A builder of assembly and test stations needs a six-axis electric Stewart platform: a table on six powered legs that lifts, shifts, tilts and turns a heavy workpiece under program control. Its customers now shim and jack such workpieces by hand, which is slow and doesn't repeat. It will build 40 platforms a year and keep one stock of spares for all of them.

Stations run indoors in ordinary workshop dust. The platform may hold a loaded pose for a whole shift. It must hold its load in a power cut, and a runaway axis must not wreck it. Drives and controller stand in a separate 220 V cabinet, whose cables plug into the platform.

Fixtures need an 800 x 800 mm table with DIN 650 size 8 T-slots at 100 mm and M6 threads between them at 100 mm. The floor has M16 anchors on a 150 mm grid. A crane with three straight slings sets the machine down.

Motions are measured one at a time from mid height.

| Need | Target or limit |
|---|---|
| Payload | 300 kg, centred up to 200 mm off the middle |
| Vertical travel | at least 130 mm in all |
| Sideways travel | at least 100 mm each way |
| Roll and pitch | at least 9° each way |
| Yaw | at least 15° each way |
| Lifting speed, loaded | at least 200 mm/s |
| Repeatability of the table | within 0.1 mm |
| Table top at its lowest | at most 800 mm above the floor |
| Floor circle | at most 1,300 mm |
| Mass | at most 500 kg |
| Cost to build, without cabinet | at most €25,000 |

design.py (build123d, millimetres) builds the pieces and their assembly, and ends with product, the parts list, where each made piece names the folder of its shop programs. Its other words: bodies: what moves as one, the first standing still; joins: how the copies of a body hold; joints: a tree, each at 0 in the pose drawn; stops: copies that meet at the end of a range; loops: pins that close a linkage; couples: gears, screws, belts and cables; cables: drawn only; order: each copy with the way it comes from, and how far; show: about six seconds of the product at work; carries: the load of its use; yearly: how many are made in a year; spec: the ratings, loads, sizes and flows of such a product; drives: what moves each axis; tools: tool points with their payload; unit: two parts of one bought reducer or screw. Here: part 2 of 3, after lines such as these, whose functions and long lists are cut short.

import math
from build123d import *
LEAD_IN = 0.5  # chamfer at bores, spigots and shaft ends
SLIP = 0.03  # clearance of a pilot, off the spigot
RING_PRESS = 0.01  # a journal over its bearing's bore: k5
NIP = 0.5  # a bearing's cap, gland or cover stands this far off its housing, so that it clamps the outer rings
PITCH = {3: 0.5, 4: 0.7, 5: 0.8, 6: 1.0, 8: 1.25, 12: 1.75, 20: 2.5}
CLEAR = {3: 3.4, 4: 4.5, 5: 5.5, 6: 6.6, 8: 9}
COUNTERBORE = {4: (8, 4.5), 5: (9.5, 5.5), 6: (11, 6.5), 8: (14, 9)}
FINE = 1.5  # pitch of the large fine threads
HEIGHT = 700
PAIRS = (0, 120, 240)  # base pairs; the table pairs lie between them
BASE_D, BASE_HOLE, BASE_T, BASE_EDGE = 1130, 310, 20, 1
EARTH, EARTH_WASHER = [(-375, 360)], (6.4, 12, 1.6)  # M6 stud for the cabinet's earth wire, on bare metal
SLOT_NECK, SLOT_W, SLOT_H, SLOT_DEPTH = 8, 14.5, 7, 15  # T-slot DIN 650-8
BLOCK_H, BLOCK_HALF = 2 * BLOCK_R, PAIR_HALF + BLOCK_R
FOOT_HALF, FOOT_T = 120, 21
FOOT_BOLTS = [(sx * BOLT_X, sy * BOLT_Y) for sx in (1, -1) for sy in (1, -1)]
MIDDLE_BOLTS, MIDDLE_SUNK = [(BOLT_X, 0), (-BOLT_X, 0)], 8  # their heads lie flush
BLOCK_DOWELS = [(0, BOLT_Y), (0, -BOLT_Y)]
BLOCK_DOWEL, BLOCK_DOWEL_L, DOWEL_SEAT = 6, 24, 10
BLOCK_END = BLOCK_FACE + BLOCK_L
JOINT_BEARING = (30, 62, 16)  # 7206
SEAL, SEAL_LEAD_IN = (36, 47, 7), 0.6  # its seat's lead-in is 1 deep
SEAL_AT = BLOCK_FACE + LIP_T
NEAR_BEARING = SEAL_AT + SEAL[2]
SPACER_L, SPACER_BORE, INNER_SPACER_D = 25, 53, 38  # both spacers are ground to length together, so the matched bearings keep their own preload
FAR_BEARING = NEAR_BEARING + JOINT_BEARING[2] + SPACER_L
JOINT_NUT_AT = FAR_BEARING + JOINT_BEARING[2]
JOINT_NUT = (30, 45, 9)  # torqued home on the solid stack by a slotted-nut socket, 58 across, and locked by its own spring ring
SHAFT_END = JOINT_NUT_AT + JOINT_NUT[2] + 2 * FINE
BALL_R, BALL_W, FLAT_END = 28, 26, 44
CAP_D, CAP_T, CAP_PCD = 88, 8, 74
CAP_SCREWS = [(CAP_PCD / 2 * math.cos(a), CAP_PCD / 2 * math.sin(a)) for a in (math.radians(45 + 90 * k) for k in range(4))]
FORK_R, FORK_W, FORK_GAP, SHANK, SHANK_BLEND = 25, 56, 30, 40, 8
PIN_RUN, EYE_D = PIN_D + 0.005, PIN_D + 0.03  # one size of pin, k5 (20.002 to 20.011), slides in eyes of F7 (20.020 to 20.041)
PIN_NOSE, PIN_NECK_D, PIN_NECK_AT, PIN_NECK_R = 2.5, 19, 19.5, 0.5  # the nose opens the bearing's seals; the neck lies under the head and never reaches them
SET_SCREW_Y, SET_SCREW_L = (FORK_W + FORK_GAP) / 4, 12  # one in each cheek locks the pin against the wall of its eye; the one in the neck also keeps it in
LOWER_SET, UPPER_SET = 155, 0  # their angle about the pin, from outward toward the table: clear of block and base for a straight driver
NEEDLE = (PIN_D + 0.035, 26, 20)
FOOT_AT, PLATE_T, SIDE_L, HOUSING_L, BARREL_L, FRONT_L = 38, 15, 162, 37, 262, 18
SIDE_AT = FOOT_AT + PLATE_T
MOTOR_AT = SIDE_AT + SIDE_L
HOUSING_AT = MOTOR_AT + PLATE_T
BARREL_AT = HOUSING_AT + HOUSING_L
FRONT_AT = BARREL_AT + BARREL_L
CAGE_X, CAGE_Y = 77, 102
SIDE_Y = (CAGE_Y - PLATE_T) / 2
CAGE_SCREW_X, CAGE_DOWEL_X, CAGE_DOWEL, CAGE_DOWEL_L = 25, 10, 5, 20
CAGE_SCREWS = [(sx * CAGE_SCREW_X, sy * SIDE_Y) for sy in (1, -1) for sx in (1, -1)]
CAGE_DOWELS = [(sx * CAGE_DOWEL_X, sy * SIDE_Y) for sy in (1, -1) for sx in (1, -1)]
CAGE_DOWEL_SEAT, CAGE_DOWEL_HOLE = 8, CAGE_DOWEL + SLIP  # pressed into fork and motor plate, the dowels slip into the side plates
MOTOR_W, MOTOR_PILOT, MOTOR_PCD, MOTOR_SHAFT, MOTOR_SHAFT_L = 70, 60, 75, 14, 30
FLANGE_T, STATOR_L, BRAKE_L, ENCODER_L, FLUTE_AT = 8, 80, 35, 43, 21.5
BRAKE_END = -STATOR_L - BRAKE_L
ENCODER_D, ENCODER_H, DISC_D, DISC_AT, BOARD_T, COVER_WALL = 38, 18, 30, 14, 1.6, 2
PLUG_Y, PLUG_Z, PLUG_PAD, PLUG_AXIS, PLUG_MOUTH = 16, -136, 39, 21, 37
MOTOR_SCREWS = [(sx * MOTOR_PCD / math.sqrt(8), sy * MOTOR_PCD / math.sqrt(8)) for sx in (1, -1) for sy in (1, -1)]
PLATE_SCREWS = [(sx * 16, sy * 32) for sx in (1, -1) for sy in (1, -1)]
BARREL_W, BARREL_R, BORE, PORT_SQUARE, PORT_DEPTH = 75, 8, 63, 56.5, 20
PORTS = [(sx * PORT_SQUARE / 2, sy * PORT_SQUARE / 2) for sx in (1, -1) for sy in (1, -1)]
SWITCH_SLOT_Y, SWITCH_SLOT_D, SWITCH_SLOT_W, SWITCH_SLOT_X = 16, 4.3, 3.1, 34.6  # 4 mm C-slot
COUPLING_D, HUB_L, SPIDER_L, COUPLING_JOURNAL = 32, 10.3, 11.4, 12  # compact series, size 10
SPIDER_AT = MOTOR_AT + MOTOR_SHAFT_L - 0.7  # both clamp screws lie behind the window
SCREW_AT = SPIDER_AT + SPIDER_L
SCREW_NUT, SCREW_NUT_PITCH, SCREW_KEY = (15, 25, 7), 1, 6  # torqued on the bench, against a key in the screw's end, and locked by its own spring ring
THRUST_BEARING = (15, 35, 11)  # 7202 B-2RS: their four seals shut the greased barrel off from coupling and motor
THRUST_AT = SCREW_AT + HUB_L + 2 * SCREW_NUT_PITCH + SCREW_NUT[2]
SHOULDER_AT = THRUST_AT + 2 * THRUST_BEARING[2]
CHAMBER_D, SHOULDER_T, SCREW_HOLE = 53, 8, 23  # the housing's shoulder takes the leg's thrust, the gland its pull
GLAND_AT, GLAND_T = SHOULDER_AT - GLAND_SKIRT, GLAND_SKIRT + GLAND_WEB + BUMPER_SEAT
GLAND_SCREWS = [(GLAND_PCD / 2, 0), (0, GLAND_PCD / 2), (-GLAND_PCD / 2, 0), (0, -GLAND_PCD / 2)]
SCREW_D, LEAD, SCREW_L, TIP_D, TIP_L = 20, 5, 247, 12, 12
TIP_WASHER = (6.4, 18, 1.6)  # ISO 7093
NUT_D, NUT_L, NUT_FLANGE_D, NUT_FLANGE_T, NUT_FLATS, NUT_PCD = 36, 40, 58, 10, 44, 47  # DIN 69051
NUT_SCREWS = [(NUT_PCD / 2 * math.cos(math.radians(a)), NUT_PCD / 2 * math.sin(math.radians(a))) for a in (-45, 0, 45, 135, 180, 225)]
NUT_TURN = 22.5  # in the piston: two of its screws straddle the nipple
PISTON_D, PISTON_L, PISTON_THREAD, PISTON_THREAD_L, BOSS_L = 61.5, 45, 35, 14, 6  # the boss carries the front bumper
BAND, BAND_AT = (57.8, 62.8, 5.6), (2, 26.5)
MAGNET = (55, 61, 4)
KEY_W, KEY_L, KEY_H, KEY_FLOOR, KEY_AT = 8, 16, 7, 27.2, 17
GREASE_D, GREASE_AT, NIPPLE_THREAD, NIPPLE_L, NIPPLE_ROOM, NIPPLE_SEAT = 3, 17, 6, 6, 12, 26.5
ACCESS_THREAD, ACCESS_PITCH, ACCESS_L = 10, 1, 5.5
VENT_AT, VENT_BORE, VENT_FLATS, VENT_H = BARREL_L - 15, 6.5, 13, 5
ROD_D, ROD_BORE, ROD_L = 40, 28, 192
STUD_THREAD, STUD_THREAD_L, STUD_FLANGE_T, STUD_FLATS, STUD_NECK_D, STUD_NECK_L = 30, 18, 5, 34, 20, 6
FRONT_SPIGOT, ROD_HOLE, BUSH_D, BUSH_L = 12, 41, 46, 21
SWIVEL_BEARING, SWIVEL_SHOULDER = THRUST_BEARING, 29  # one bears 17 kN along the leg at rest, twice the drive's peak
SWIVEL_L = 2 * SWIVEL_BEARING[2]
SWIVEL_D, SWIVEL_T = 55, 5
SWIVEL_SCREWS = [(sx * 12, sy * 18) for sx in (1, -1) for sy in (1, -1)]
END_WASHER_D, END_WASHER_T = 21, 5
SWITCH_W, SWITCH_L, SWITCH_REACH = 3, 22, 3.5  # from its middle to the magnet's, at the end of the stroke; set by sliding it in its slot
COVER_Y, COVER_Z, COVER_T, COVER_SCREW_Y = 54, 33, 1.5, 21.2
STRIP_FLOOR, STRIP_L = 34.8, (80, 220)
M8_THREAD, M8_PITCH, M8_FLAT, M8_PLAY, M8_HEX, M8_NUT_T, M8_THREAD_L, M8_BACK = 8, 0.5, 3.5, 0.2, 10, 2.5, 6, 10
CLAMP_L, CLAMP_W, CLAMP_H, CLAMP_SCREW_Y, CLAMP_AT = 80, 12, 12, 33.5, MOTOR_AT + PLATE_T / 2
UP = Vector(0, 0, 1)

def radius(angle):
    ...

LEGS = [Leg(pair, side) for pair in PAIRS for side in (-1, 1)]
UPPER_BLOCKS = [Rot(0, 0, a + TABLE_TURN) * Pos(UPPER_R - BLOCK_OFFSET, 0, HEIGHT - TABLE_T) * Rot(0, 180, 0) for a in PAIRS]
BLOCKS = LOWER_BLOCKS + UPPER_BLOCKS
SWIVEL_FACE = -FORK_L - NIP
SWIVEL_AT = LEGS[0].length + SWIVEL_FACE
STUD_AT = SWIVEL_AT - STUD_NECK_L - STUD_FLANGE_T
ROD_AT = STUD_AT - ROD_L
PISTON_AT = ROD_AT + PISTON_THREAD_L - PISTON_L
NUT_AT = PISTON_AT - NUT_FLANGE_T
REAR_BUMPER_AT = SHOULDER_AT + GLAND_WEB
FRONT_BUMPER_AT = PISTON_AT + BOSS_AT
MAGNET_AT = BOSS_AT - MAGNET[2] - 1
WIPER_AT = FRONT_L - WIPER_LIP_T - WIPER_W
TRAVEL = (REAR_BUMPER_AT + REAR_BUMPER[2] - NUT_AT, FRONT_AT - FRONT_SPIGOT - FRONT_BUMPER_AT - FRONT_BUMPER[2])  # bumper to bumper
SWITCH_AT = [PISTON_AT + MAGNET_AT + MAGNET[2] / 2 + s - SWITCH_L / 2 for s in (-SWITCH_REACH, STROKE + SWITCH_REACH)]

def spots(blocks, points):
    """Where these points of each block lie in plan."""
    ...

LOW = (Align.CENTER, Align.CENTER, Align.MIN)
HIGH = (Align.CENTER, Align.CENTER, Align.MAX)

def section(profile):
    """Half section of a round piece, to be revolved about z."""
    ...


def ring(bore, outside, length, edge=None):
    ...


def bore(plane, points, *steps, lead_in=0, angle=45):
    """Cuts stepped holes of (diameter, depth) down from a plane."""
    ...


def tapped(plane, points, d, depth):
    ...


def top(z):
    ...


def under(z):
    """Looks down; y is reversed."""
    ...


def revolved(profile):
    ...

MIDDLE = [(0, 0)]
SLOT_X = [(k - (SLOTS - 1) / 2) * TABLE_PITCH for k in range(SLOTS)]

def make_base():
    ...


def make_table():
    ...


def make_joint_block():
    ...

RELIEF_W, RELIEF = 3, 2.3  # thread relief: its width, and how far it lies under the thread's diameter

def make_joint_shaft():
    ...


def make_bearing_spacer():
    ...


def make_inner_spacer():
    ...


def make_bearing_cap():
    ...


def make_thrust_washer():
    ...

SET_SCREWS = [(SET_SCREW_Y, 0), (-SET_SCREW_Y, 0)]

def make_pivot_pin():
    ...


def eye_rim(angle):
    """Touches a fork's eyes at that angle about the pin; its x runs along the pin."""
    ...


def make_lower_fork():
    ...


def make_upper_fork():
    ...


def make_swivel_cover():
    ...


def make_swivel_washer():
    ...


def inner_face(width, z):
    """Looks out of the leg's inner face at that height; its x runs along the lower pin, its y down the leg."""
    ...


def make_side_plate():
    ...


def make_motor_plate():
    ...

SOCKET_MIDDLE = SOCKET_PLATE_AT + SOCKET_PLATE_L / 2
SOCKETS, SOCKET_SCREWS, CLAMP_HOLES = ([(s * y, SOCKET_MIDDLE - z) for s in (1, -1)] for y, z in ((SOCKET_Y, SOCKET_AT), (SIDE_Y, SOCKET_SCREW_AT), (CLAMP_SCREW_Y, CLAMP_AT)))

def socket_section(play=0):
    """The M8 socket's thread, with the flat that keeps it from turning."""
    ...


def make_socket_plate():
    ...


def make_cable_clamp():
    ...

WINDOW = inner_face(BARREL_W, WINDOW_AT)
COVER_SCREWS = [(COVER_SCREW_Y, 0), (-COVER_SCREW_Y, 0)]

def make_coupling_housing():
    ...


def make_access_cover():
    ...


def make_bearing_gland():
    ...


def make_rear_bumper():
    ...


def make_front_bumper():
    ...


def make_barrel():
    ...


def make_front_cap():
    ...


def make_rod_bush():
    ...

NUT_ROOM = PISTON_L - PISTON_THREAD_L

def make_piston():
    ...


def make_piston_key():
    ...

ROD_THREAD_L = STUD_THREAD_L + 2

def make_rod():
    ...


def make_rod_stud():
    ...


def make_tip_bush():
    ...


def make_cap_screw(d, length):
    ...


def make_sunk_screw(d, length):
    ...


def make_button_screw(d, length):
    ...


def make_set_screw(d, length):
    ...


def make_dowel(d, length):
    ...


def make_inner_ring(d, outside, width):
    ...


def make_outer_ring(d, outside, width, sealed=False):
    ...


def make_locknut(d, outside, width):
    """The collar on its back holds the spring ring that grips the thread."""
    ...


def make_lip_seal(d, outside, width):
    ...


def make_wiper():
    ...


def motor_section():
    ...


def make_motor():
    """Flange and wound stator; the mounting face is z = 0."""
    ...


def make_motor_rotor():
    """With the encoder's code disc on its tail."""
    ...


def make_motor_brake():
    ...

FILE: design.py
def make_motor_encoder():
    return revolved([(MOTOR_SHAFT + 0.5, 0), (ENCODER_D, 0), (ENCODER_D, -ENCODER_H), (DISC_D + 2, -ENCODER_H), (DISC_D + 2, 2 - DISC_AT), (MOTOR_SHAFT + 0.5, 2 - DISC_AT)])


def make_encoder_board():
    """With the plug of its leads and its chip."""
    with BuildPart() as board:
        Cylinder(ENCODER_D / 2, BOARD_T, align=HIGH)
        with Locations((0, PLUG_Y - 2, -BOARD_T)):
            Box(8, 8, 5, align=HIGH)
        with Locations((0, -3, -BOARD_T)):
            Box(10, 10, 1.4, align=HIGH)
    return board.part


def make_encoder_cover():
    """With the pad that carries both receptacles."""
    body, pad = motor_section(), Plane.YZ.offset(MOTOR_W / 2 - COVER_WALL)
    with BuildPart() as cover:
        extrude(body, amount=-ENCODER_L)
        with BuildSketch(pad):
            with Locations((0, PLUG_Z - BRAKE_END)):
                RectangleRounded(4 * PLUG_Y, 2 * PLUG_Y + 2, 3)
        extrude(amount=PLUG_PAD - pad.origin.X)
        with BuildSketch():
            add(body)
            offset(amount=-COVER_WALL)
        extrude(amount=COVER_WALL - ENCODER_L, mode=Mode.SUBTRACT)
        with BuildSketch(pad):  # ways for the leads
            with Locations((PLUG_Y, PLUG_Z - BRAKE_END), (-PLUG_Y, PLUG_Z - BRAKE_END)):
                SlotOverall(22, 6.8, rotation=90)
        extrude(amount=PLUG_PAD, mode=Mode.SUBTRACT)
    return cover.part


def make_receptacle(poles):
    """Angled M23 receptacle: its flange on z = 0, its mouth toward +x."""
    mouth = Plane((PLUG_MOUTH, 0, PLUG_AXIS), (0, 1, 0), (1, 0, 0))
    with BuildPart() as plug:
        with BuildSketch():
            RectangleRounded(28, 28, 3)
        extrude(amount=3)
        with Locations((0, 0, 3)):  # heads of the flange's screws
            with GridLocations(21.5, 21.5, 2, 2):
                Cylinder(2.2, 1.8, align=LOW)
        Cylinder(12.5, 9, align=LOW)
        with BuildSketch(top(8)):
            with Locations((2, 0)):
                SlotOverall(33, 29)
        extrude(amount=28)
        chamfer(plug.faces().sort_by(Axis.Z)[-1].edges(), 3)
        with BuildSketch(plug.faces().sort_by(Axis.Z)[-1]):  # the lid's three screws lie flush
            with PolarLocations(9.5, 3, 60):
                Circle(1.9)
                Circle(1.5, mode=Mode.SUBTRACT)
                RegularPolygon(0.75, 6, major_radius=False)
        extrude(amount=-0.8, mode=Mode.SUBTRACT)
        with Locations(mouth):
            Cylinder(11.5, 16, align=HIGH)
        with Locations(mouth.offset(-14)):
            Cylinder(12.8, PLUG_MOUTH - 14, align=HIGH)
        revolve(mouth * section([(21, -9), (24, -9), (24, -11), (21, -11)]), Axis(mouth.origin, mouth.z_dir), mode=Mode.SUBTRACT)  # groove behind the thread
        bore(mouth, MIDDLE, (19, 10), lead_in=LEAD_IN)
        with Locations(mouth.offset(-10)):
            with PolarLocations(6, poles):
                Box(1.2, 1.2, 7, align=LOW)
    return plug.part


def make_rating_plate():
    with BuildPart() as plate:
        with BuildSketch():
            SlotOverall(38, 12)
        extrude(amount=0.8)
    return plate.part


def jaws(angle, bore_d):
    """One jaw of the coupling, or one lobe of its spider."""
    with BuildSketch() as pair:
        Circle(COUPLING_D / 2)
        Circle(bore_d / 2, mode=Mode.SUBTRACT)
        reach = COUPLING_D * math.tan(math.radians(angle / 2))
        Polygon((0, 0), (COUPLING_D, -reach), (COUPLING_D, reach), align=None, mode=Mode.INTERSECT)
    return pair.sketch


def make_coupling_hub(d):
    """Its jaws stand on z = 0, its clamp lies below."""
    jaw = jaws(60, MOTOR_SHAFT + 2)
    with BuildPart() as hub:
        Cylinder(COUPLING_D / 2, HUB_L, align=HIGH)
        for turn in (0, 180):
            extrude(jaw.rotate(Axis.Z, turn), amount=SPIDER_L - 1.5, dir=UP)
        bore(under(-HUB_L), MIDDLE, (d, HUB_L), lead_in=LEAD_IN)
        with Locations((0, COUPLING_D / 2, 0)):
            Box(1, COUPLING_D, HUB_L, align=HIGH, mode=Mode.SUBTRACT)
        with Locations(Plane((-5, 11, -HUB_L / 2), z_dir=(-1, 0, 0))):  # clamp screw
            Cylinder(3.2, COUPLING_D / 2, align=LOW, mode=Mode.SUBTRACT)
            Cylinder(2.2, 3, align=LOW)
        with Locations(Plane((0, 11, -HUB_L / 2), z_dir=(1, 0, 0))):
            Cylinder(1.5, 2)
    return hub.part


def make_coupling_spider():
    lobe = jaws(30, MOTOR_SHAFT)
    with BuildPart() as spider:
        Cylinder(MOTOR_SHAFT / 2 + 0.8, SPIDER_L - 3, align=LOW)
        for turn in (45, 135, 225, 315):
            extrude(lobe.rotate(Axis.Z, turn), amount=SPIDER_L - 3, dir=UP)
        bore(under(0), MIDDLE, (10, SPIDER_L))
    return spider.part


def make_ball_screw():  # the ball track is left plain
    """With its machined ends."""
    seat, shoulder, relief, journal = THRUST_AT - SCREW_AT, SHOULDER_AT - SCREW_AT, SCREW_NUT[0] - 1.5, THRUST_BEARING[0] + RING_PRESS
    with BuildPart() as screw:
        revolve(section([(0, 0), (COUPLING_JOURNAL, 0, LEAD_IN), (COUPLING_JOURNAL, HUB_L), (SCREW_NUT[0], HUB_L, LEAD_IN), (SCREW_NUT[0], seat),
                         (relief, seat), (relief, seat + 1.5), (journal, seat + 1.5), (journal, shoulder),
                         (SCREW_D, shoulder), (SCREW_D, SCREW_L), (TIP_D - SLIP, SCREW_L), (TIP_D - SLIP, SCREW_L + TIP_L, LEAD_IN), (0, SCREW_L + TIP_L)]), Axis.Z)
        tapped(top(SCREW_L + TIP_L), MIDDLE, 6, 13)
        with BuildSketch():
            RegularPolygon(SCREW_KEY / 2, 6, major_radius=False)
        extrude(amount=SCREW_KEY, mode=Mode.SUBTRACT)
    return screw.part


def make_ball_nut():
    groove = revolved(ring(NUT_D - 2, NUT_D, 4))
    with BuildPart() as nut:
        with BuildSketch():
            Circle(NUT_FLANGE_D / 2)
            Rectangle(NUT_FLANGE_D, NUT_FLATS, mode=Mode.INTERSECT)
        extrude(amount=NUT_FLANGE_T)
        revolve(section([(0, 0), (NUT_D - SLIP, 0), (NUT_D - SLIP, NUT_L, LEAD_IN), (0, NUT_L)]), Axis.Z)
        bore(top(NUT_L), MIDDLE, (SCREW_D + 0.1, NUT_L))
        bore(under(0), NUT_SCREWS, (CLEAR[6], NUT_FLANGE_T))
        with Locations((0, 0, NUT_FLANGE_T + GREASE_AT - 2)):  # ring groove
            add(groove, mode=Mode.SUBTRACT)
        bore(Plane.YZ.offset(NUT_D / 2), [(0, NUT_FLANGE_T + GREASE_AT)], (GREASE_D, NUT_D / 2))  # lube hole, to the ball track
    return nut.part


def make_limit_switch():  # the cam of its clamp screw, which turns under the slot's lips, is left out
    """It drops into its slot from outside; z is the slot's axis."""
    with BuildPart() as switch:
        with BuildSketch():
            with Locations(((SWITCH_SLOT_D - SWITCH_W) / 2, 0)):
                Circle(SWITCH_W / 2)
                Rectangle(BARREL_W / 2 - SWITCH_SLOT_X + 0.4, SWITCH_W, align=(Align.MAX, Align.CENTER))
        extrude(amount=SWITCH_L)
    return switch.part


def make_slot_cover(length):
    """Snaps in behind the slot's lips, over the lead; z is the slot's axis."""
    with BuildPart() as strip:
        with BuildSketch():
            Circle(SWITCH_SLOT_D / 2)
            Rectangle(BARREL_W / 2 - SWITCH_SLOT_X, SWITCH_SLOT_W, align=(Align.MAX, Align.CENTER))
            with Locations((SWITCH_SLOT_X - STRIP_FLOOR, 0)):
                Rectangle(SWITCH_SLOT_D, SWITCH_SLOT_D, align=(Align.MIN, Align.CENTER), mode=Mode.SUBTRACT)
        extrude(amount=length)
    return strip.part


def make_switch_socket():
    """M8 panel socket: its collar stands on z = 0, its potted solder cups lie below."""
    keyed, mouth = socket_section(), M8_NUT_T + 8
    with BuildPart() as socket:
        with BuildSketch():
            RegularPolygon(M8_HEX / 2, 6, major_radius=False)
        extrude(amount=M8_NUT_T)
        revolve(section([(0, 0), (M8_THREAD, 0), (M8_THREAD, mouth, LEAD_IN), (0, mouth)]), Axis.Z)
        extrude(keyed, amount=-M8_THREAD_L)
        Cylinder(3, M8_BACK, align=HIGH)
        bore(top(mouth), MIDDLE, (6, 6))
        with Locations((0, 0, mouth - 6)):
            with PolarLocations(1.7, 3, 0, 270):
                Cylinder(0.5, 5, align=LOW)
    return socket.part


def make_socket_nut():
    with BuildPart() as nut:
        with BuildSketch():
            RegularPolygon(M8_HEX / 2, 6, major_radius=False)
            Circle(M8_THREAD / 2, mode=Mode.SUBTRACT)
        extrude(amount=M8_NUT_T)
    return nut.part


def make_breather():
    with BuildPart() as vent:
        with BuildSketch():
            RegularPolygon(VENT_FLATS / 2, 6, major_radius=False)
        extrude(amount=VENT_H)
        revolve(section([(0, 0), (ACCESS_THREAD, 0), (ACCESS_THREAD, -ACCESS_L, LEAD_IN), (0, -ACCESS_L)]), Axis.Z)
        bore(under(-ACCESS_L), MIDDLE, (VENT_BORE, ACCESS_L + VENT_H / 2))
        bore(top(VENT_H), MIDDLE, (ACCESS_THREAD, 0.5))
        bore(top(VENT_H), MIDDLE + [tuple(radius(60 * k) * VENT_BORE / 3)[:2] for k in range(6)], (1.5, VENT_H))
    return vent.part


def make_grease_nipple():
    """Flush nipple, DIN 3405; its ball and spring are left out."""
    with BuildPart() as nipple:
        with BuildSketch():
            RegularPolygon(3.5, 6, major_radius=False)
        extrude(amount=3)
        revolve(section([(0, -NIPPLE_L), (NIPPLE_THREAD, -NIPPLE_L, LEAD_IN), (NIPPLE_THREAD, 0), (0, 0)]), Axis.Z)
        bore(top(3), MIDDLE, (2, NIPPLE_L + 3), lead_in=1.8)
    return nipple.part


def make_barrel_plug():
    with BuildPart() as plug:
        revolve(section([(0, 4), (8, 4), (12, 2.6), (14, 1), (14, 0), (ACCESS_THREAD, 0), (ACCESS_THREAD, -ACCESS_L, LEAD_IN), (0, -ACCESS_L)]), Axis.Z)
        with BuildSketch(top(4)):
            RegularPolygon(2.5, 6, major_radius=False)
        extrude(amount=-4, mode=Mode.SUBTRACT)
    return plug.part


# ---------------------------------------------------------------- places
FLIP = Rot(180, 0, 0)
ALONG_Y = Rot(-90, 0, 0)
CYLINDERS = [leg.cylinder for leg in LEGS]
FORKS = [leg.fork for leg in LEGS]
SHAFTS = [shaft for leg in LEGS for shaft in leg.shafts]  # lower, upper, lower, upper ...
PIVOTS = [frame for leg in LEGS for frame in (leg.cylinder, leg.fork)]
CAPS = [Location(Plane(at + way * (BLOCK_END + NIP), UP.cross(way), way)) for leg in LEGS for at, way in ((leg.foot, leg.outward), (leg.top, leg.inward))]
SET_RIMS = [pivot * Location(eye_rim(angle)) for leg in LEGS for pivot, angle in ((leg.cylinder, LOWER_SET), (leg.fork, UPPER_SET))]
PIN_SIDES = [s for leg in LEGS for s in (leg.side, -leg.side)]  # each pin goes in from the side away from the neighbouring leg, and its head lies there
PINS = [pivot * Rot(-90 * s, 0, 0) for pivot, s in zip(PIVOTS, PIN_SIDES)]
SET_PLACES = [rim * Pos(y, 0, (PIN_NECK_D if y * s > 0 else PIN_RUN) / 2 + SET_SCREW_L - FORK_R) for rim, s in zip(SET_RIMS, PIN_SIDES) for y, _ in SET_SCREWS]
NUTS = [leg.cylinder * Rot(0, 0, NUT_TURN) for leg in LEGS]
SIDES = (1, -1)  # of the lower and the upper limit switch
TO_SLOT = [k for k, (x, y) in enumerate(spots(UPPER_BLOCKS, FOOT_BOLTS)) if min(abs(x - s) for s in SLOT_X) < SLOT_W / 2]
FOOT_PLACES = [block * Pos(x, y, FOOT_T - COUNTERBORE[8][1]) for block in BLOCKS for x, y in FOOT_BOLTS]
SHORT_FEET = [len(FOOT_PLACES) // 2 + k for k in TO_SLOT]  # these two end under a T-slot's floor


def at(frames, z, points=MIDDLE, turn=Location()):
    return [frame * Pos(x, y, z) * turn for frame in frames for x, y in points]


def each(frames, *places):
    return [frame * place for frame in frames for place in places]


def placed(piece, places):
    return [place * piece for place in places]


if __name__ == "__main__":
    joint_bearings = each(SHAFTS, Pos(0, 0, NEAR_BEARING), Pos(0, 0, FAR_BEARING))
    thrust_bearings = each(CYLINDERS, Pos(0, 0, THRUST_AT), Pos(0, 0, THRUST_AT + THRUST_BEARING[2]))
    swivel_bearings = each(FORKS, Pos(0, 0, SWIVEL_FACE), Pos(0, 0, SWIVEL_FACE + SWIVEL_BEARING[2]))
    plugs = [Location(Plane((PLUG_PAD, y, MOTOR_AT + PLUG_Z), UP, (1, 0, 0))) for y in (-PLUG_Y, PLUG_Y)]
    windows = each(CYLINDERS, Pos(0, 0, HOUSING_AT) * Location(WINDOW))
    socket_plates = each(CYLINDERS, Location(inner_face(CAGE_X, SOCKET_MIDDLE)))
    assembly = Compound(children=[
        Pos(0, 0, 0) * make_base(),  # Base-1
        Pos(0, 0, HEIGHT) * make_table(),  # Table-1
        Pos(*EARTH[0], BASE_T) * revolved(ring(*EARTH_WASHER)),  # Earth washer-1
        Pos(*EARTH[0], BASE_T + EARTH_WASHER[2]) * make_cap_screw(6, 12),  # Earth stud-1
        *placed(make_joint_block(), BLOCKS),  # Joint block
        *placed(make_cap_screw(8, 100), at(BLOCKS, BLOCK_H - MIDDLE_SUNK, MIDDLE_BOLTS)),  # Block screw
        *placed(make_cap_screw(8, 25), [p for k, p in enumerate(FOOT_PLACES) if k not in SHORT_FEET]),  # Foot screw
        *placed(make_cap_screw(8, 20), [FOOT_PLACES[k] for k in SHORT_FEET]),  # Short foot screw
        *placed(make_dowel(BLOCK_DOWEL, BLOCK_DOWEL_L), at(BLOCKS, -DOWEL_SEAT, BLOCK_DOWELS)),  # Block dowel
        *placed(make_joint_shaft(), SHAFTS),  # Joint shaft
        *placed(make_lip_seal(*SEAL), at(SHAFTS, SEAL_AT)),  # Shaft seal
        *placed(make_inner_ring(*JOINT_BEARING), joint_bearings),  # Joint bearing inner ring
        *placed(make_outer_ring(*JOINT_BEARING), joint_bearings),  # Joint bearing outer ring
        *placed(make_bearing_spacer(), at(SHAFTS, FAR_BEARING - SPACER_L)),  # Bearing spacer
        *placed(make_inner_spacer(), at(SHAFTS, FAR_BEARING - SPACER_L)),  # Inner spacer
        *placed(make_locknut(*JOINT_NUT), at(SHAFTS, JOINT_NUT_AT)),  # Joint locknut
        *placed(make_bearing_cap(), CAPS),  # Bearing cap
        *placed(make_cap_screw(5, 12), at(CAPS, CAP_T - COUNTERBORE[5][1], CAP_SCREWS)),  # Cap screw
        *placed(revolved(ring(*NEEDLE)), each(SHAFTS, ALONG_Y * Pos(0, 0, -NEEDLE[2] / 2))),  # Needle bearing
        *placed(make_thrust_washer(), each(SHAFTS, ALONG_Y * Pos(0, 0, BALL_W / 2), ALONG_Y * FLIP * Pos(0, 0, BALL_W / 2))),  # Thrust washer
        *placed(make_pivot_pin(), PINS),  # Pivot pin
        *placed(make_set_screw(5, SET_SCREW_L), SET_PLACES),  # Pin set screw
        *placed(make_lower_fork(), CYLINDERS),  # Lower fork
        *placed(make_side_plate(), at(CYLINDERS, SIDE_AT, [(0, SIDE_Y), (0, -SIDE_Y)])),  # Side plate
        *placed(make_cap_screw(6, 20), at(CYLINDERS, FOOT_AT + COUNTERBORE[6][1], CAGE_SCREWS, FLIP)),  # Fork screw
        *placed(make_cap_screw(6, 20), at(CYLINDERS, HOUSING_AT - COUNTERBORE[6][1], CAGE_SCREWS)),  # Cage screw
        *placed(make_dowel(CAGE_DOWEL, CAGE_DOWEL_L), at(CYLINDERS, SIDE_AT + CAGE_DOWEL_SEAT, CAGE_DOWELS, FLIP)),  # Fork dowel
        *placed(make_dowel(CAGE_DOWEL, CAGE_DOWEL_L), at(CYLINDERS, MOTOR_AT - CAGE_DOWEL_SEAT, CAGE_DOWELS)),  # Cage dowel
        *placed(make_motor_plate(), at(CYLINDERS, MOTOR_AT)),  # Motor plate
        *placed(make_cap_screw(5, 20), at(CYLINDERS, MOTOR_AT + COUNTERBORE[5][1], PLATE_SCREWS, FLIP)),  # Plate screw
        *placed(make_motor(), at(CYLINDERS, MOTOR_AT)),  # Motor
        *placed(make_motor_rotor(), at(CYLINDERS, MOTOR_AT)),  # Motor rotor
        *placed(make_motor_brake(), at(CYLINDERS, MOTOR_AT - STATOR_L)),  # Motor brake
        *placed(make_motor_encoder(), at(CYLINDERS, MOTOR_AT + BRAKE_END)),  # Motor encoder
        *placed(make_encoder_board(), at(CYLINDERS, MOTOR_AT + BRAKE_END - ENCODER_H)),  # Encoder board
        *placed(make_encoder_cover(), at(CYLINDERS, MOTOR_AT + BRAKE_END)),  # Encoder cover
        *placed(make_receptacle(8), each(CYLINDERS, plugs[0])),  # Power receptacle
        *placed(make_receptacle(12), each(CYLINDERS, plugs[1])),  # Encoder receptacle
        *placed(make_rating_plate(), each(CYLINDERS, Location(Plane((MOTOR_W / 2, 0, MOTOR_AT - 20), UP, (1, 0, 0))))),  # Rating plate
        *placed(make_cap_screw(5, 20), at(CYLINDERS, MOTOR_AT - FLANGE_T, MOTOR_SCREWS, FLIP)),  # Motor screw
        *placed(make_coupling_hub(MOTOR_SHAFT), at(CYLINDERS, SPIDER_AT)),  # Motor hub
        *placed(make_coupling_spider(), at(CYLINDERS, SPIDER_AT + 1.5)),  # Coupling spider
        *placed(make_coupling_hub(COUPLING_JOURNAL), at(CYLINDERS, SCREW_AT, turn=Rot(0, 0, 90) * FLIP)),  # Screw hub
        *placed(make_coupling_housing(), at(CYLINDERS, HOUSING_AT)),  # Coupling housing
        *placed(make_cap_screw(8, 45), at(CYLINDERS, HOUSING_AT + COUNTERBORE[8][1], PORTS, FLIP)),  # Housing screw
        *placed(make_access_cover(), at(windows, -COVER_T)),  # Access cover
        *placed(make_button_screw(3, 6), at(windows, 0, COVER_SCREWS)),  # Cover screw
        *placed(make_ball_screw(), at(CYLINDERS, SCREW_AT)),  # Ball screw
        *placed(make_locknut(*SCREW_NUT), at(CYLINDERS, THRUST_AT, turn=FLIP)),  # Screw locknut
        *placed(make_inner_ring(*THRUST_BEARING), thrust_bearings),  # Thrust bearing inner ring
        *placed(make_outer_ring(*THRUST_BEARING, sealed=True), thrust_bearings),  # Thrust bearing outer ring
        *placed(make_bearing_gland(), at(CYLINDERS, GLAND_AT)),  # Bearing gland
        *placed(make_cap_screw(4, 35), at(CYLINDERS, THRUST_AT - SHOULDER_T, GLAND_SCREWS, FLIP)),  # Gland screw
        *placed(make_rear_bumper(), at(CYLINDERS, REAR_BUMPER_AT)),  # Rear bumper
        *placed(make_tip_bush(), at(CYLINDERS, SCREW_AT + SCREW_L)),  # Tip bush
        *placed(revolved(ring(*TIP_WASHER)), at(CYLINDERS, SCREW_AT + SCREW_L + TIP_L)),  # Tip washer
        *placed(make_cap_screw(6, 12), at(CYLINDERS, SCREW_AT + SCREW_L + TIP_L + TIP_WASHER[2])),  # Tip screw
        *placed(make_ball_nut(), at(NUTS, NUT_AT)),  # Ball nut
        *placed(make_cap_screw(6, 20), at(NUTS, NUT_AT, NUT_SCREWS, FLIP)),  # Nut screw
        *placed(make_piston(), at(CYLINDERS, PISTON_AT)),  # Piston
        *placed(revolved(ring(*BAND)), each(CYLINDERS, *[Pos(0, 0, PISTON_AT + z + 0.1) for z in BAND_AT])),  # Guide band
        *placed(make_piston_key(), each(CYLINDERS, *[Location(Plane((0, s * KEY_FLOOR, PISTON_AT + KEY_AT), UP, (0, s, 0))) for s in (1, -1)])),  # Piston key
        *placed(revolved(ring(*MAGNET)), at(CYLINDERS, PISTON_AT + MAGNET_AT)),  # Magnet ring
        *placed(make_rod(), at(CYLINDERS, ROD_AT)),  # Rod

        *placed(make_rod_stud(), at(CYLINDERS, STUD_AT)),  # Rod stud
        *placed(make_barrel(), at(CYLINDERS, BARREL_AT)),  # Barrel
        *placed(make_grease_nipple(), each(CYLINDERS, Pos(NIPPLE_SEAT, 0, PISTON_AT + GREASE_AT) * Rot(0, 90, 0))),  # Grease nipple
        *placed(make_barrel_plug(), each(CYLINDERS, Pos(BARREL_W / 2, 0, BARREL_AT + BARREL_L / 2) * Rot(0, 90, 0))),  # Barrel plug
        *placed(make_limit_switch(), each(CYLINDERS, *[Pos(-SWITCH_SLOT_X, s * SWITCH_SLOT_Y, z) for s, z in zip(SIDES, SWITCH_AT)])),  # Limit switch
        *placed(make_slot_cover(STRIP_L[0]), at(CYLINDERS, BARREL_AT, [(-SWITCH_SLOT_X, SIDES[0] * SWITCH_SLOT_Y)])),  # Short slot cover
        *placed(make_slot_cover(STRIP_L[1]), at(CYLINDERS, BARREL_AT, [(-SWITCH_SLOT_X, SIDES[1] * SWITCH_SLOT_Y)])),  # Long slot cover
        *placed(make_socket_plate(), socket_plates),  # Socket plate
        *placed(make_button_screw(3, 6), at(socket_plates, COVER_T, SOCKET_SCREWS)),  # Socket plate screw
        *placed(make_switch_socket(), at(socket_plates, COVER_T, SOCKETS)),  # Switch socket
        *placed(make_socket_nut(), at(socket_plates, -M8_NUT_T, SOCKETS)),  # Socket nut
        *placed(make_cable_clamp(), at(socket_plates, COVER_T, [(0, SOCKET_MIDDLE - CLAMP_AT)])),  # Cable clamp
        *placed(make_cap_screw(4, 16), at(socket_plates, COVER_T + CLAMP_H - COUNTERBORE[4][1], CLAMP_HOLES)),  # Clamp screw
        *placed(make_breather(), each(CYLINDERS, Location(inner_face(BARREL_W, BARREL_AT + VENT_AT)))),  # Breather
        *placed(make_front_cap(), at(CYLINDERS, FRONT_AT)),  # Front cap
        *placed(make_cap_screw(8, 25), at(CYLINDERS, FRONT_AT + FRONT_L - COUNTERBORE[8][1], PORTS)),  # Front screw
        *placed(make_rod_bush(), at(CYLINDERS, FRONT_AT - FRONT_SPIGOT)),  # Rod bush
        *placed(make_wiper(), at(CYLINDERS, FRONT_AT + WIPER_AT)),  # Wiper
        *placed(make_front_bumper(), at(CYLINDERS, FRONT_BUMPER_AT)),  # Front bumper
        *placed(make_upper_fork(), FORKS),  # Upper fork
        *placed(make_inner_ring(*SWIVEL_BEARING), swivel_bearings),  # Swivel bearing inner ring
        *placed(make_outer_ring(*SWIVEL_BEARING, sealed=True), swivel_bearings),  # Swivel bearing outer ring
        *placed(make_swivel_cover(), at(FORKS, SWIVEL_FACE - SWIVEL_T)),  # Swivel cover
        *placed(make_sunk_screw(4, 12), at(FORKS, SWIVEL_FACE - SWIVEL_T + 0.1, SWIVEL_SCREWS, FLIP)),  # Swivel cover screw
        *placed(make_swivel_washer(), at(CYLINDERS, SWIVEL_AT + SWIVEL_L)),  # Swivel washer
        *placed(make_cap_screw(8, 20), at(CYLINDERS, SWIVEL_AT + SWIVEL_L + END_WASHER_T)),  # Swivel screw
    ])


# ---------------------------------------------------------------- the product
SIX, THREE = range(len(LEGS)), range(len(PAIRS))


def copies(k, *names):
    """The copies of leg, shaft or block number k; a name may come with its count in each."""
    counted = [n if isinstance(n, tuple) else (n, 1) for n in names]
    return [f"{name}-{k * count + i + 1}" for name, count in counted for i in range(count)]


def one(name, k, count=1, i=0):
    return f"{name}-{k * count + i + 1}"


def rings(name, k, i):
    return [one(f"{name} {which} ring", k, 2, i) for which in ("inner", "outer")]


def foot_screws(b):
    long = [k for k in range(len(FOOT_PLACES)) if k not in SHORT_FEET]
    return [one("Short foot screw", SHORT_FEET.index(k)) if k in SHORT_FEET else one("Foot screw", long.index(k)) for k in range(4 * b, 4 * b + 4)]


def shafts_of(b):
    """The two shafts that turn in block b."""
    return sorted(range(len(SHAFTS)), key=lambda j: (SHAFTS[j].position - BLOCKS[b].position).length)[:2]


def way(frame, x=0, y=0, z=0):
    return (frame * Pos(x, y, z)).position - frame.position


def point(frame, x, y, z):
    return (frame * Pos(x, y, z)).position


def thread(male, d, pitch, z0, z1):
    return {"male": male, "d": d, "pitch": pitch, "from": [0, 0, z0], "to": [0, 0, z1]}


def made(name, material, finish, **more):
    return {name: {"folder": name.lower().replace(" ", "_"), "material": material, "finish": finish, **more}}


def bought(name, sold_as, material, finish, grams, **more):
    return {name: {"bought": sold_as, "material": material, "finish": finish, "grams": grams, **more}}


def bearing(name, sold_as, grams):
    return bought(f"{name} inner ring", sold_as, "steel", "steel", 0.35 * grams) | bought(f"{name} outer ring", sold_as, "steel", "steel", 0.65 * grams)


MOTOR = "AC servo motor 220 V 750 W, 2.4 N m, 3000 rpm, flange 70, with shaft oil seal, winding thermistor, 24 V 4 N m holding brake, multi-turn absolute encoder and M23 receptacles"
COUPLING = "backlash-free jaw coupling, compact series size 10, 32 x 32, 12.5 N m, clamp hubs bored 14 and 12"
BALL_SCREW = "ground ball screw 20 x 5, C5, with preloaded flange nut DIN 69051, lube hole in its body, and machined ends"
SWITCH = "magnetic cylinder switch for 4 mm C-slot, drop-in, with clamp screw, 24 V 100 mA, normally closed, with PUR twin lead, brown and blue"
PAIRED_7202 = "angular-contact ball bearing 7202 B-2RS, 15 x 35 x 11, sealed on both sides, greased for life, matched back to back"
BLACK_STEEL, BLACK_ALUMINIUM = "blackened steel", "black anodised"
SCREWS = {"Block screw": "ISO4762 M8x100", "Foot screw": "ISO4762 M8x25", "Short foot screw": "ISO4762 M8x20", "Cap screw": "ISO4762 M5x12", "Pin set screw": "ISO4026 M5x12",
          "Fork screw": "ISO4762 M6x20", "Cage screw": "ISO4762 M6x20", "Plate screw": "ISO4762 M5x20", "Motor screw": "ISO4762 M5x20", "Housing screw": "ISO4762 M8x45",
          "Cover screw": "ISO7380 M3x6", "Gland screw": "ISO4762 M4x35", "Tip screw": "ISO4762 M6x12", "Nut screw": "ISO4762 M6x20", "Front screw": "ISO4762 M8x25",
          "Swivel cover screw": "ISO10642 M4x12", "Swivel screw": "ISO4762 M8x20", "Socket plate screw": "ISO7380 M3x6", "Clamp screw": "ISO4762 M4x16"}
PIECES = {
    **made("Base", "mild steel S235", "black paint"),
    **made("Table", "steel C45", "#c4c9d0 steel"),
    **made("Joint block", "steel C45", BLACK_STEEL),
    **made("Joint shaft", "alloy steel 42CrMo4", BLACK_STEEL, threads=[thread(True, JOINT_NUT[0], FINE, SHAFT_END, JOINT_NUT_AT)]),
    **made("Bearing spacer", "mild steel S235", "steel"),
    **made("Inner spacer", "mild steel S235", "steel"),
    **made("Bearing cap", "steel C45", BLACK_STEEL),
    **made("Thrust washer", "phosphor bronze", "bronze"),
    **made("Pivot pin", "bearing steel 100Cr6", BLACK_STEEL),
    **made("Lower fork", "steel C45", BLACK_STEEL),
    **made("Side plate", "aluminium 6061-T6", BLACK_ALUMINIUM),
    **made("Motor plate", "aluminium 6061-T6", BLACK_ALUMINIUM),
    **made("Coupling housing", "aluminium 6061-T6", BLACK_ALUMINIUM),
    **made("Access cover", "aluminium 5052-H32", BLACK_ALUMINIUM),
    **made("Bearing gland", "steel C45", BLACK_STEEL),
    **made("Rear bumper", "TPU", "black rubber"),
    **made("Front bumper", "TPU", "black rubber"),
    **made("Tip bush", "acetal (POM)", "white plastic"),
    **made("Piston", "aluminium 6061-T6", "aluminium", threads=[thread(False, PISTON_THREAD, FINE, PISTON_L, NUT_ROOM)]),
    **made("Piston key", "acetal (POM)", "white plastic"),
    **made("Rod", "steel C45", "chrome", threads=[thread(True, PISTON_THREAD, FINE, 0, PISTON_THREAD_L - RELIEF_W), thread(False, STUD_THREAD, FINE, ROD_L, ROD_L - ROD_THREAD_L)]),
    **made("Rod stud", "alloy steel 42CrMo4", BLACK_STEEL, threads=[thread(True, STUD_THREAD, FINE, -STUD_THREAD_L, -RELIEF_W)]),
    **made("Barrel", "aluminium 6063-T6", "aluminium"),
    **made("Front cap", "aluminium 6061-T6", BLACK_ALUMINIUM),
    **made("Rod bush", "phosphor bronze", "bronze"),
    **made("Upper fork", "steel C45", BLACK_STEEL),
    **made("Swivel cover", "steel C45", BLACK_STEEL),
    **made("Swivel washer", "steel C45", BLACK_STEEL),
    **made("Socket plate", "aluminium 5052-H32", BLACK_ALUMINIUM),
    **made("Cable clamp", "aluminium 6061-T6", BLACK_ALUMINIUM),
    **bought("Motor", MOTOR, "aluminium", "black paint", 1500),
    **bought("Motor rotor", MOTOR, "steel", "steel", 650),
    **bought("Motor brake", MOTOR, "steel", "black paint", 550),
    **bought("Motor encoder", MOTOR, "aluminium", "aluminium", 60),
    **bought("Encoder board", MOTOR, "FR4", "green plastic", 10),
    **bought("Encoder cover", MOTOR, "aluminium", "black paint", 100),
    **bought("Power receptacle", MOTOR, "zinc", "nickel", 90),
    **bought("Encoder receptacle", MOTOR, "zinc", "nickel", 90),
    **bought("Rating plate", MOTOR, "aluminium", "aluminium", 1),
    **bought("Motor hub", COUPLING, "aluminium", "aluminium", 20),
    **bought("Screw hub", COUPLING, "aluminium", "aluminium", 21),
    **bought("Coupling spider", COUPLING, "TPU", "red plastic", 4),
    **bought("Ball screw", BALL_SCREW, "steel", "steel", 510, threads=[thread(True, SCREW_NUT[0], SCREW_NUT_PITCH, HUB_L, THRUST_AT - SCREW_AT), thread(False, 6, 1, SCREW_L + TIP_L, SCREW_L - 1)]),
    **bought("Ball nut", BALL_SCREW, "steel", "steel", 290),
    **bearing("Joint bearing", "angular-contact ball bearing 7206 B, 30 x 62 x 16, matched back to back with light preload", 200),
    **bearing("Thrust bearing", PAIRED_7202, 45),
    **bearing("Swivel bearing", PAIRED_7202, 45),
    **bought("Needle bearing", "drawn-cup needle bearing HK2020-2RS, 20 x 26 x 20, sealed on both sides", "steel", "steel", 24),
    **bought("Joint locknut", "all-metal prevailing-torque slotted bearing locknut, size 06, M30 x 1.5", "steel", "steel", 55, threads=[thread(False, JOINT_NUT[0], FINE, 0, JOINT_NUT[2])]),
    **bought("Screw locknut", "all-metal prevailing-torque slotted bearing locknut, size 02, M15 x 1", "steel", "steel", 13, threads=[thread(False, SCREW_NUT[0], SCREW_NUT_PITCH, 0, SCREW_NUT[2])]),
    **bought("Tip washer", "large washer ISO 7093 M6", "steel", "zinc steel", 3),
    **bought("Shaft seal", "radial shaft seal 36 x 47 x 7", "rubber NBR", "black rubber", 8),
    **bought("Wiper", "snap-in rod wiper 40 x 48 x 5, for an ISO 6195 type A groove", "rubber NBR", "black rubber", 4),
    **bought("Guide band", "PTFE guide band 5.6 x 2.5, cut from tape", "PTFE", "brown plastic", 8),
    **bought("Magnet ring", "bonded magnet ring 55 x 61 x 4", "ferrite", "dark grey plastic", 8),
    **bought("Limit switch", SWITCH, "PA6", "grey plastic", 3),
    **bought("Short slot cover", f"cover strip for 4 mm C-slot, cut to {STRIP_L[0]}", "TPE", "black rubber", 1),
    **bought("Long slot cover", f"cover strip for 4 mm C-slot, cut to {STRIP_L[1]}", "TPE", "black rubber", 2),
    **bought("Switch socket", "keyed M8 panel connector, 3 pins, 60 V 3 A, IP67, solder cups, front mounting M8 x 0.5", "PA6-GF30", "black plastic", 2,
             threads=[thread(True, M8_THREAD, M8_PITCH, -M8_THREAD_L, 0)]),
    **bought("Socket nut", "panel nut M8 x 0.5, 10 across flats", "brass", "nickel", 1, threads=[thread(False, M8_THREAD, M8_PITCH, 0, M8_NUT_T)]),
    **bought("Breather", "breather plug M10 x 1, flat, with sintered bronze filter 40 um, 20 l/min at 0.03 bar", "brass", "nickel", 6,
             threads=[thread(True, ACCESS_THREAD, ACCESS_PITCH, 0, -ACCESS_L)]),
    **bought("Grease nipple", "flush grease nipple DIN 3405 A, M6", "steel", "zinc steel", 2, threads=[thread(True, NIPPLE_THREAD, PITCH[NIPPLE_THREAD], 0, -NIPPLE_L)]),
    **bought("Barrel plug", "screw plug M10 x 1, short, with domed head and hexagon socket", "steel", "zinc steel", 6, threads=[thread(True, ACCESS_THREAD, ACCESS_PITCH, 0, -ACCESS_L)]),
    **{name: {"bought": size, "finish": BLACK_STEEL} for name, size in SCREWS.items()},
    "Earth stud": {"bought": "ISO4762 M6x12", "finish": "zinc steel"},
    "Earth washer": {"bought": "ISO7089 M6", "finish": "zinc steel"},
    "Block dowel": {"bought": f"ISO2338 {BLOCK_DOWEL}x{BLOCK_DOWEL_L}"},
    "Fork dowel": {"bought": f"ISO2338 {CAGE_DOWEL}x{CAGE_DOWEL_L}"},
    "Cage dowel": {"bought": f"ISO2338 {CAGE_DOWEL}x{CAGE_DOWEL_L}"},
}
MOTOR_PARTS = ("Motor", "Motor brake", "Motor encoder", "Encoder board", "Encoder cover", "Power receptacle", "Encoder receptacle", "Rating plate")


def block_copies(b):
    return copies(b, "Joint block", ("Block screw", 2), ("Block dowel", 2)) + foot_screws(b) + [
        c for j in shafts_of(b) for c in copies(j, "Shaft seal", ("Joint bearing outer ring", 2), "Bearing spacer", "Bearing cap", ("Cap screw", 4))]


def leg_bodies(i):
    shaft = ("Joint shaft", ("Joint bearing inner ring", 2), "Inner spacer", "Joint locknut", "Needle bearing", ("Thrust washer", 2))
    return {
        f"lower shaft {i + 1}": copies(2 * i, *shaft),
        f"cylinder {i + 1}": copies(2 * i, "Pivot pin", ("Pin set screw", 2)) + copies(
            i, "Lower fork", ("Side plate", 2), ("Fork screw", 4), ("Cage screw", 4), ("Fork dowel", 4), ("Cage dowel", 4), "Motor plate", ("Plate screw", 4), *MOTOR_PARTS,
            ("Motor screw", 4), "Coupling housing", ("Housing screw", 4), "Access cover", ("Cover screw", 2), ("Thrust bearing outer ring", 2),
            "Bearing gland", ("Gland screw", 4), "Rear bumper", "Barrel", "Barrel plug", ("Limit switch", 2), "Front cap", ("Front screw", 4), "Rod bush", "Wiper", "Breather",
            "Short slot cover", "Long slot cover", "Socket plate", ("Socket plate screw", 2), ("Switch socket", 2), ("Socket nut", 2), "Cable clamp", ("Clamp screw", 2)),
        f"spindle {i + 1}": copies(i, "Motor rotor", "Motor hub", "Coupling spider", "Screw hub", "Ball screw", "Screw locknut", ("Thrust bearing inner ring", 2), "Tip bush", "Tip washer", "Tip screw"),
        f"rod {i + 1}": copies(i, "Ball nut", ("Nut screw", 6), "Piston", ("Guide band", 2), ("Piston key", 2), "Magnet ring", "Rod", "Rod stud", ("Swivel bearing inner ring", 2),
                               "Grease nipple", "Front bumper", "Swivel washer", "Swivel screw"),
        f"fork {i + 1}": copies(2 * i + 1, "Pivot pin", ("Pin set screw", 2)) + copies(i, "Upper fork", ("Swivel bearing outer ring", 2), "Swivel cover", ("Swivel cover screw", 4)),
        f"upper shaft {i + 1}": copies(2 * i + 1, *shaft),
    }


def shaft_joins(j):
    shaft, block = one("Joint shaft", j), one("Joint block", next(b for b in range(len(BLOCKS)) if j in shafts_of(b)))
    return [[c, shaft, "press"] for c in copies(j, ("Joint bearing inner ring", 2), "Needle bearing", ("Thrust washer", 2))] + [[one("Shaft seal", j), block, "press"]]


def leg_joins(i):
    listed = [(("Thrust bearing inner ring", 2), "Ball screw", "press"), (("Swivel bearing inner ring", 2), "Rod stud", "press"), ("Rod bush", "Front cap", "press"),
              ("Wiper", "Front cap", "snap"), (("Piston key", 2), "Piston", "press"), (("Fork dowel", 4), "Lower fork", "press"), (("Cage dowel", 4), "Motor plate", "press"),
              ("Motor hub", "Motor rotor", "clamp"), ("Screw hub", "Ball screw", "clamp"), (("Limit switch", 2), "Barrel", "clamp"),
              ("Magnet ring", "Piston", "glue"), ("Rear bumper", "Bearing gland", "press"), ("Front bumper", "Piston", "press"),
              ("Short slot cover", "Barrel", "snap"), ("Long slot cover", "Barrel", "snap")]
    return [[c, one(holder, i), how] for held, holder, how in listed for c in copies(i, held)]


# The passive joints have no stops, and swing and spin could go further: these ranges hold all that any six strokes ask of them
PASSIVE, LOWER_TILT = [-30, 30], [-30, 25]  # outward, the receptacles come near the block


def leg_joints(i):
    leg, n = LEGS[i], i + 1

    def hinge(name, on, moves, where, axis, limits=None):
        return {"name": f"{name} {n}", "type": "hinge", "on": on, "moves": moves, "at": where, "axis": axis} | ({"range": limits} if limits else {})

    return [hinge("lower swing", "frame", f"lower shaft {n}", leg.foot, leg.outward, PASSIVE),
            hinge("lower tilt", f"lower shaft {n}", f"cylinder {n}", leg.foot, leg.lower_pin, LOWER_TILT),
            {"name": f"leg {n}", "type": "slide", "on": f"cylinder {n}", "moves": f"rod {n}", "at": point(leg.cylinder, 0, 0, FRONT_AT), "axis": leg.axis, "range": TRAVEL},
            hinge("motor", f"cylinder {n}", f"spindle {n}", point(leg.cylinder, 0, 0, THRUST_AT), leg.axis),
            hinge("spin", f"rod {n}", f"fork {n}", point(leg.cylinder, 0, 0, SWIVEL_AT), leg.axis, PASSIVE),
            hinge("upper tilt", f"fork {n}", f"upper shaft {n}", leg.top, leg.upper_pin, PASSIVE),
            *([hinge("upper swing", f"upper shaft {n}", "table", leg.top, leg.inward, PASSIVE)] if i == 0 else [])]


def put(names, toward=None, travel=None):
    return {"put": names if isinstance(names, list) else [names]} | ({"from": toward, "travel": travel} if travel else {})


def group(name, *steps):
    return {"group": name, "steps": list(steps)}


def shaft_steps(j):
    pin = way(SHAFTS[j], y=1)
    return group(f"shaft {j + 1}", put(one("Joint shaft", j)), put(one("Needle bearing", j), pin, 40),
                 put(one("Thrust washer", j, 2, 0), pin, 20), put(one("Thrust washer", j, 2, 1), -pin, 20))


def block_steps(b):
    """Each shaft stands on its head in the press, and each bearing is pressed on by its inner ring."""
    pair, out = shafts_of(b), way(BLOCKS[b], x=1)

    def both(name):
        return [c for j in pair for c in copies(j, name)]

    return [*map(shaft_steps, pair), group(
        f"block {b + 1}", put(one("Joint block", b)), put(copies(b, ("Block dowel", 2)), way(BLOCKS[b], z=-1), 30), put(both("Shaft seal"), out, 90),
        *[put(f"@shaft {j + 1}", -out, 100) for j in pair], *[put(rings("Joint bearing", j, 0), out, 90) for j in pair], put(both("Inner spacer"), out, 70),
        put(both("Bearing spacer"), out, 70), *[put(rings("Joint bearing", j, 1), out, 50) for j in pair],
        put(both("Joint locknut"), out, 30), put(both("Bearing cap"), out, 30), put(both(("Cap screw", 4)), out, 30))]


def leg_steps(i):
    leg, n = LEGS[i], i + 1
    up, down, inner, side = leg.axis, -leg.axis, way(leg.cylinder, x=-1), leg.lower_pin

    def fit(name, toward=None, travel=None):
        return put(copies(i, name), toward, travel)

    return [
        group(f"piston {n}", fit("Piston"), fit("Magnet ring", up, 20), put(one("Piston key", i, 2, 0), side, 20), put(one("Piston key", i, 2, 1), -side, 20),
              fit("Grease nipple", -inner, 20), fit(("Guide band", 2)) | {"in_place": "wound"}),  # split bands, sprung into their grooves
        group(f"gland {n}", fit("Bearing gland"), fit("Rear bumper", up, 20)),
        # Bearings and locknut go on the screw in the open, and only then into the housing
        group(f"screw {n}", put(copies(i, "Ball screw", "Ball nut")), put(f"@piston {n}", up, 200), fit(("Nut screw", 6), down, 90), put(f"@gland {n}", down, 70),
              put(rings("Thrust bearing", i, 1), down, 50), put(rings("Thrust bearing", i, 0), down, 40), fit("Screw locknut", down, 30), fit("Tip bush", up, 30),
              fit("Tip washer", up, 20), fit("Tip screw", up, 30), fit("Rod", up, 180), fit("Rod stud", up, 30), fit("Front bumper", up, 230)),
        group(f"barrel {n}", fit("Barrel"), fit("Barrel plug", -inner, 20), fit("Breather", inner, 20)),
        group(f"sockets {n}", fit("Socket plate"), fit(("Switch socket", 2), inner, 20), fit(("Socket nut", 2), -inner, 20)),
        group(f"front {n}", fit("Front cap"), fit("Rod bush", down, 40), fit("Wiper", up, 20)),
        group(f"plate {n}", fit("Motor plate"), fit(("Cage dowel", 4), down, 30)),
        group(f"motor {n}", put(copies(i, *MOTOR_PARTS, "Motor rotor")), fit("Motor hub", up, 30)),
        group(f"foot {n}", fit("Lower fork"), fit(("Fork dowel", 4), up, 30)),
        group(f"swivel {n}", fit("Upper fork"), put(rings("Swivel bearing", i, 1), down, 30), put(rings("Swivel bearing", i, 0), down, 30), fit("Swivel cover", down, 20),
              fit(("Swivel cover screw", 4), down, 30)),
        group(f"leg {n}", fit("Coupling housing"), put(f"@screw {n}", up, 50), fit(("Gland screw", 4), down, 80), fit("Screw hub", down, 50),
              fit("Coupling spider", down, 40), put(f"@barrel {n}", up, 330), fit(("Housing screw", 4), down, 70), put(f"@front {n}", up, 90), fit(("Front screw", 4), up, 60),
              put(f"@plate {n}", down, 20), fit(("Plate screw", 4), down, 50), put(f"@motor {n}", down, 60), fit(("Motor screw", 4), down, 180),
              fit(("Side plate", 2), down, 180), fit(("Cage screw", 4), up, 380), put(f"@foot {n}", down, 20), fit(("Fork screw", 4), down, 90),
              put(f"@swivel {n}", up, 40), fit("Swivel washer", up, 100), fit("Swivel screw", up, 110),
              # The switches' leads are laid in their slots and grooves and soldered to the sockets; cover and plate then shut the grooves
              fit(("Limit switch", 2), inner, 20), fit("Access cover", inner, 20),
              fit(("Cover screw", 2), inner, 20), put(f"@sockets {n}", inner, 30), fit(("Socket plate screw", 2), inner, 20), fit("Cable clamp", inner, 20),
              fit(("Clamp screw", 2), inner, 30))]


def pin_steps(j, travel):
    return [put(one("Pivot pin", j), way(PINS[j], z=1), travel), put(copies(j, ("Pin set screw", 2)), way(SET_RIMS[j], z=1), 25)]


# The last steps are done on the maker's assembly jig, which is no part of the machine: a post through the base's centre hole, with a rest under each barrel
# and a nest that holds each upper block to the table's dowel pattern. It is taken apart and drawn out once the table is bolted down
ORDER = [
    *[step for b in range(len(BLOCKS)) for step in block_steps(b)], *[step for i in SIX for step in leg_steps(i)],
    put("Base-1"), put("Earth washer-1", UP, 10), put("Earth stud-1", UP, 20),
    *[step for b in THREE for step in (put(f"@block {b + 1}", UP, 40), put(copies(b, ("Block screw", 2)) + foot_screws(b), UP, 120))],
    *[step for i, leg in enumerate(LEGS) for step in (put(f"@leg {i + 1}", (leg.axis + 0.4 * leg.outward).normalized(), 120), *pin_steps(2 * i, FORK_W + 1))],
    *[step for b in range(len(PAIRS), len(BLOCKS)) for step in (
        put(f"@block {b + 1}", way(BLOCKS[b], x=1), 70), *[s for j in shafts_of(b) for s in pin_steps(j, 2 * FORK_W)])],
    put("Table-1", UP, 40),
    *[step for b in range(len(PAIRS), len(BLOCKS)) for step in (
        put(copies(b, ("Block screw", 2))) | {"path": [-300 * UP, way(BLOCKS[b], x=-400)]},
        *[put(foot_screws(b)[k::2]) | {"path": [-50 * UP, way(BLOCKS[b], y=side * 400)]} for k, side in enumerate((1, -1))])],
    # The cover strips go in last, once the limit switches have been tried and set on the finished machine
    *[put(copies(i, "Short slot cover", "Long slot cover"), way(CYLINDERS[i], x=-1), 20) for i in SIX],
]


def pose(x=0, y=0, z=0, roll=0, pitch=0, yaw=0, seconds=0.8):
    """The six strokes that put the table's centre there."""
    move = Pos(x, y, HEIGHT + z) * Rot(roll, pitch, yaw) * Pos(0, 0, -HEIGHT)
    return {"move": {f"leg {i + 1}": round((point(move, *leg.top) - leg.foot).length - leg.length, 1) for i, leg in enumerate(LEGS)}, "seconds": seconds}


def lead(i, d, colour, *course):
    """A lead within cylinder i; its course is pairs of a place and a direction."""
    return {"d": d, "finish": f"{colour} plastic", "through": [[f"cylinder {i + 1}", point(CYLINDERS[i], *where), way(CYLINDERS[i], *toward)] for where, toward in course]}
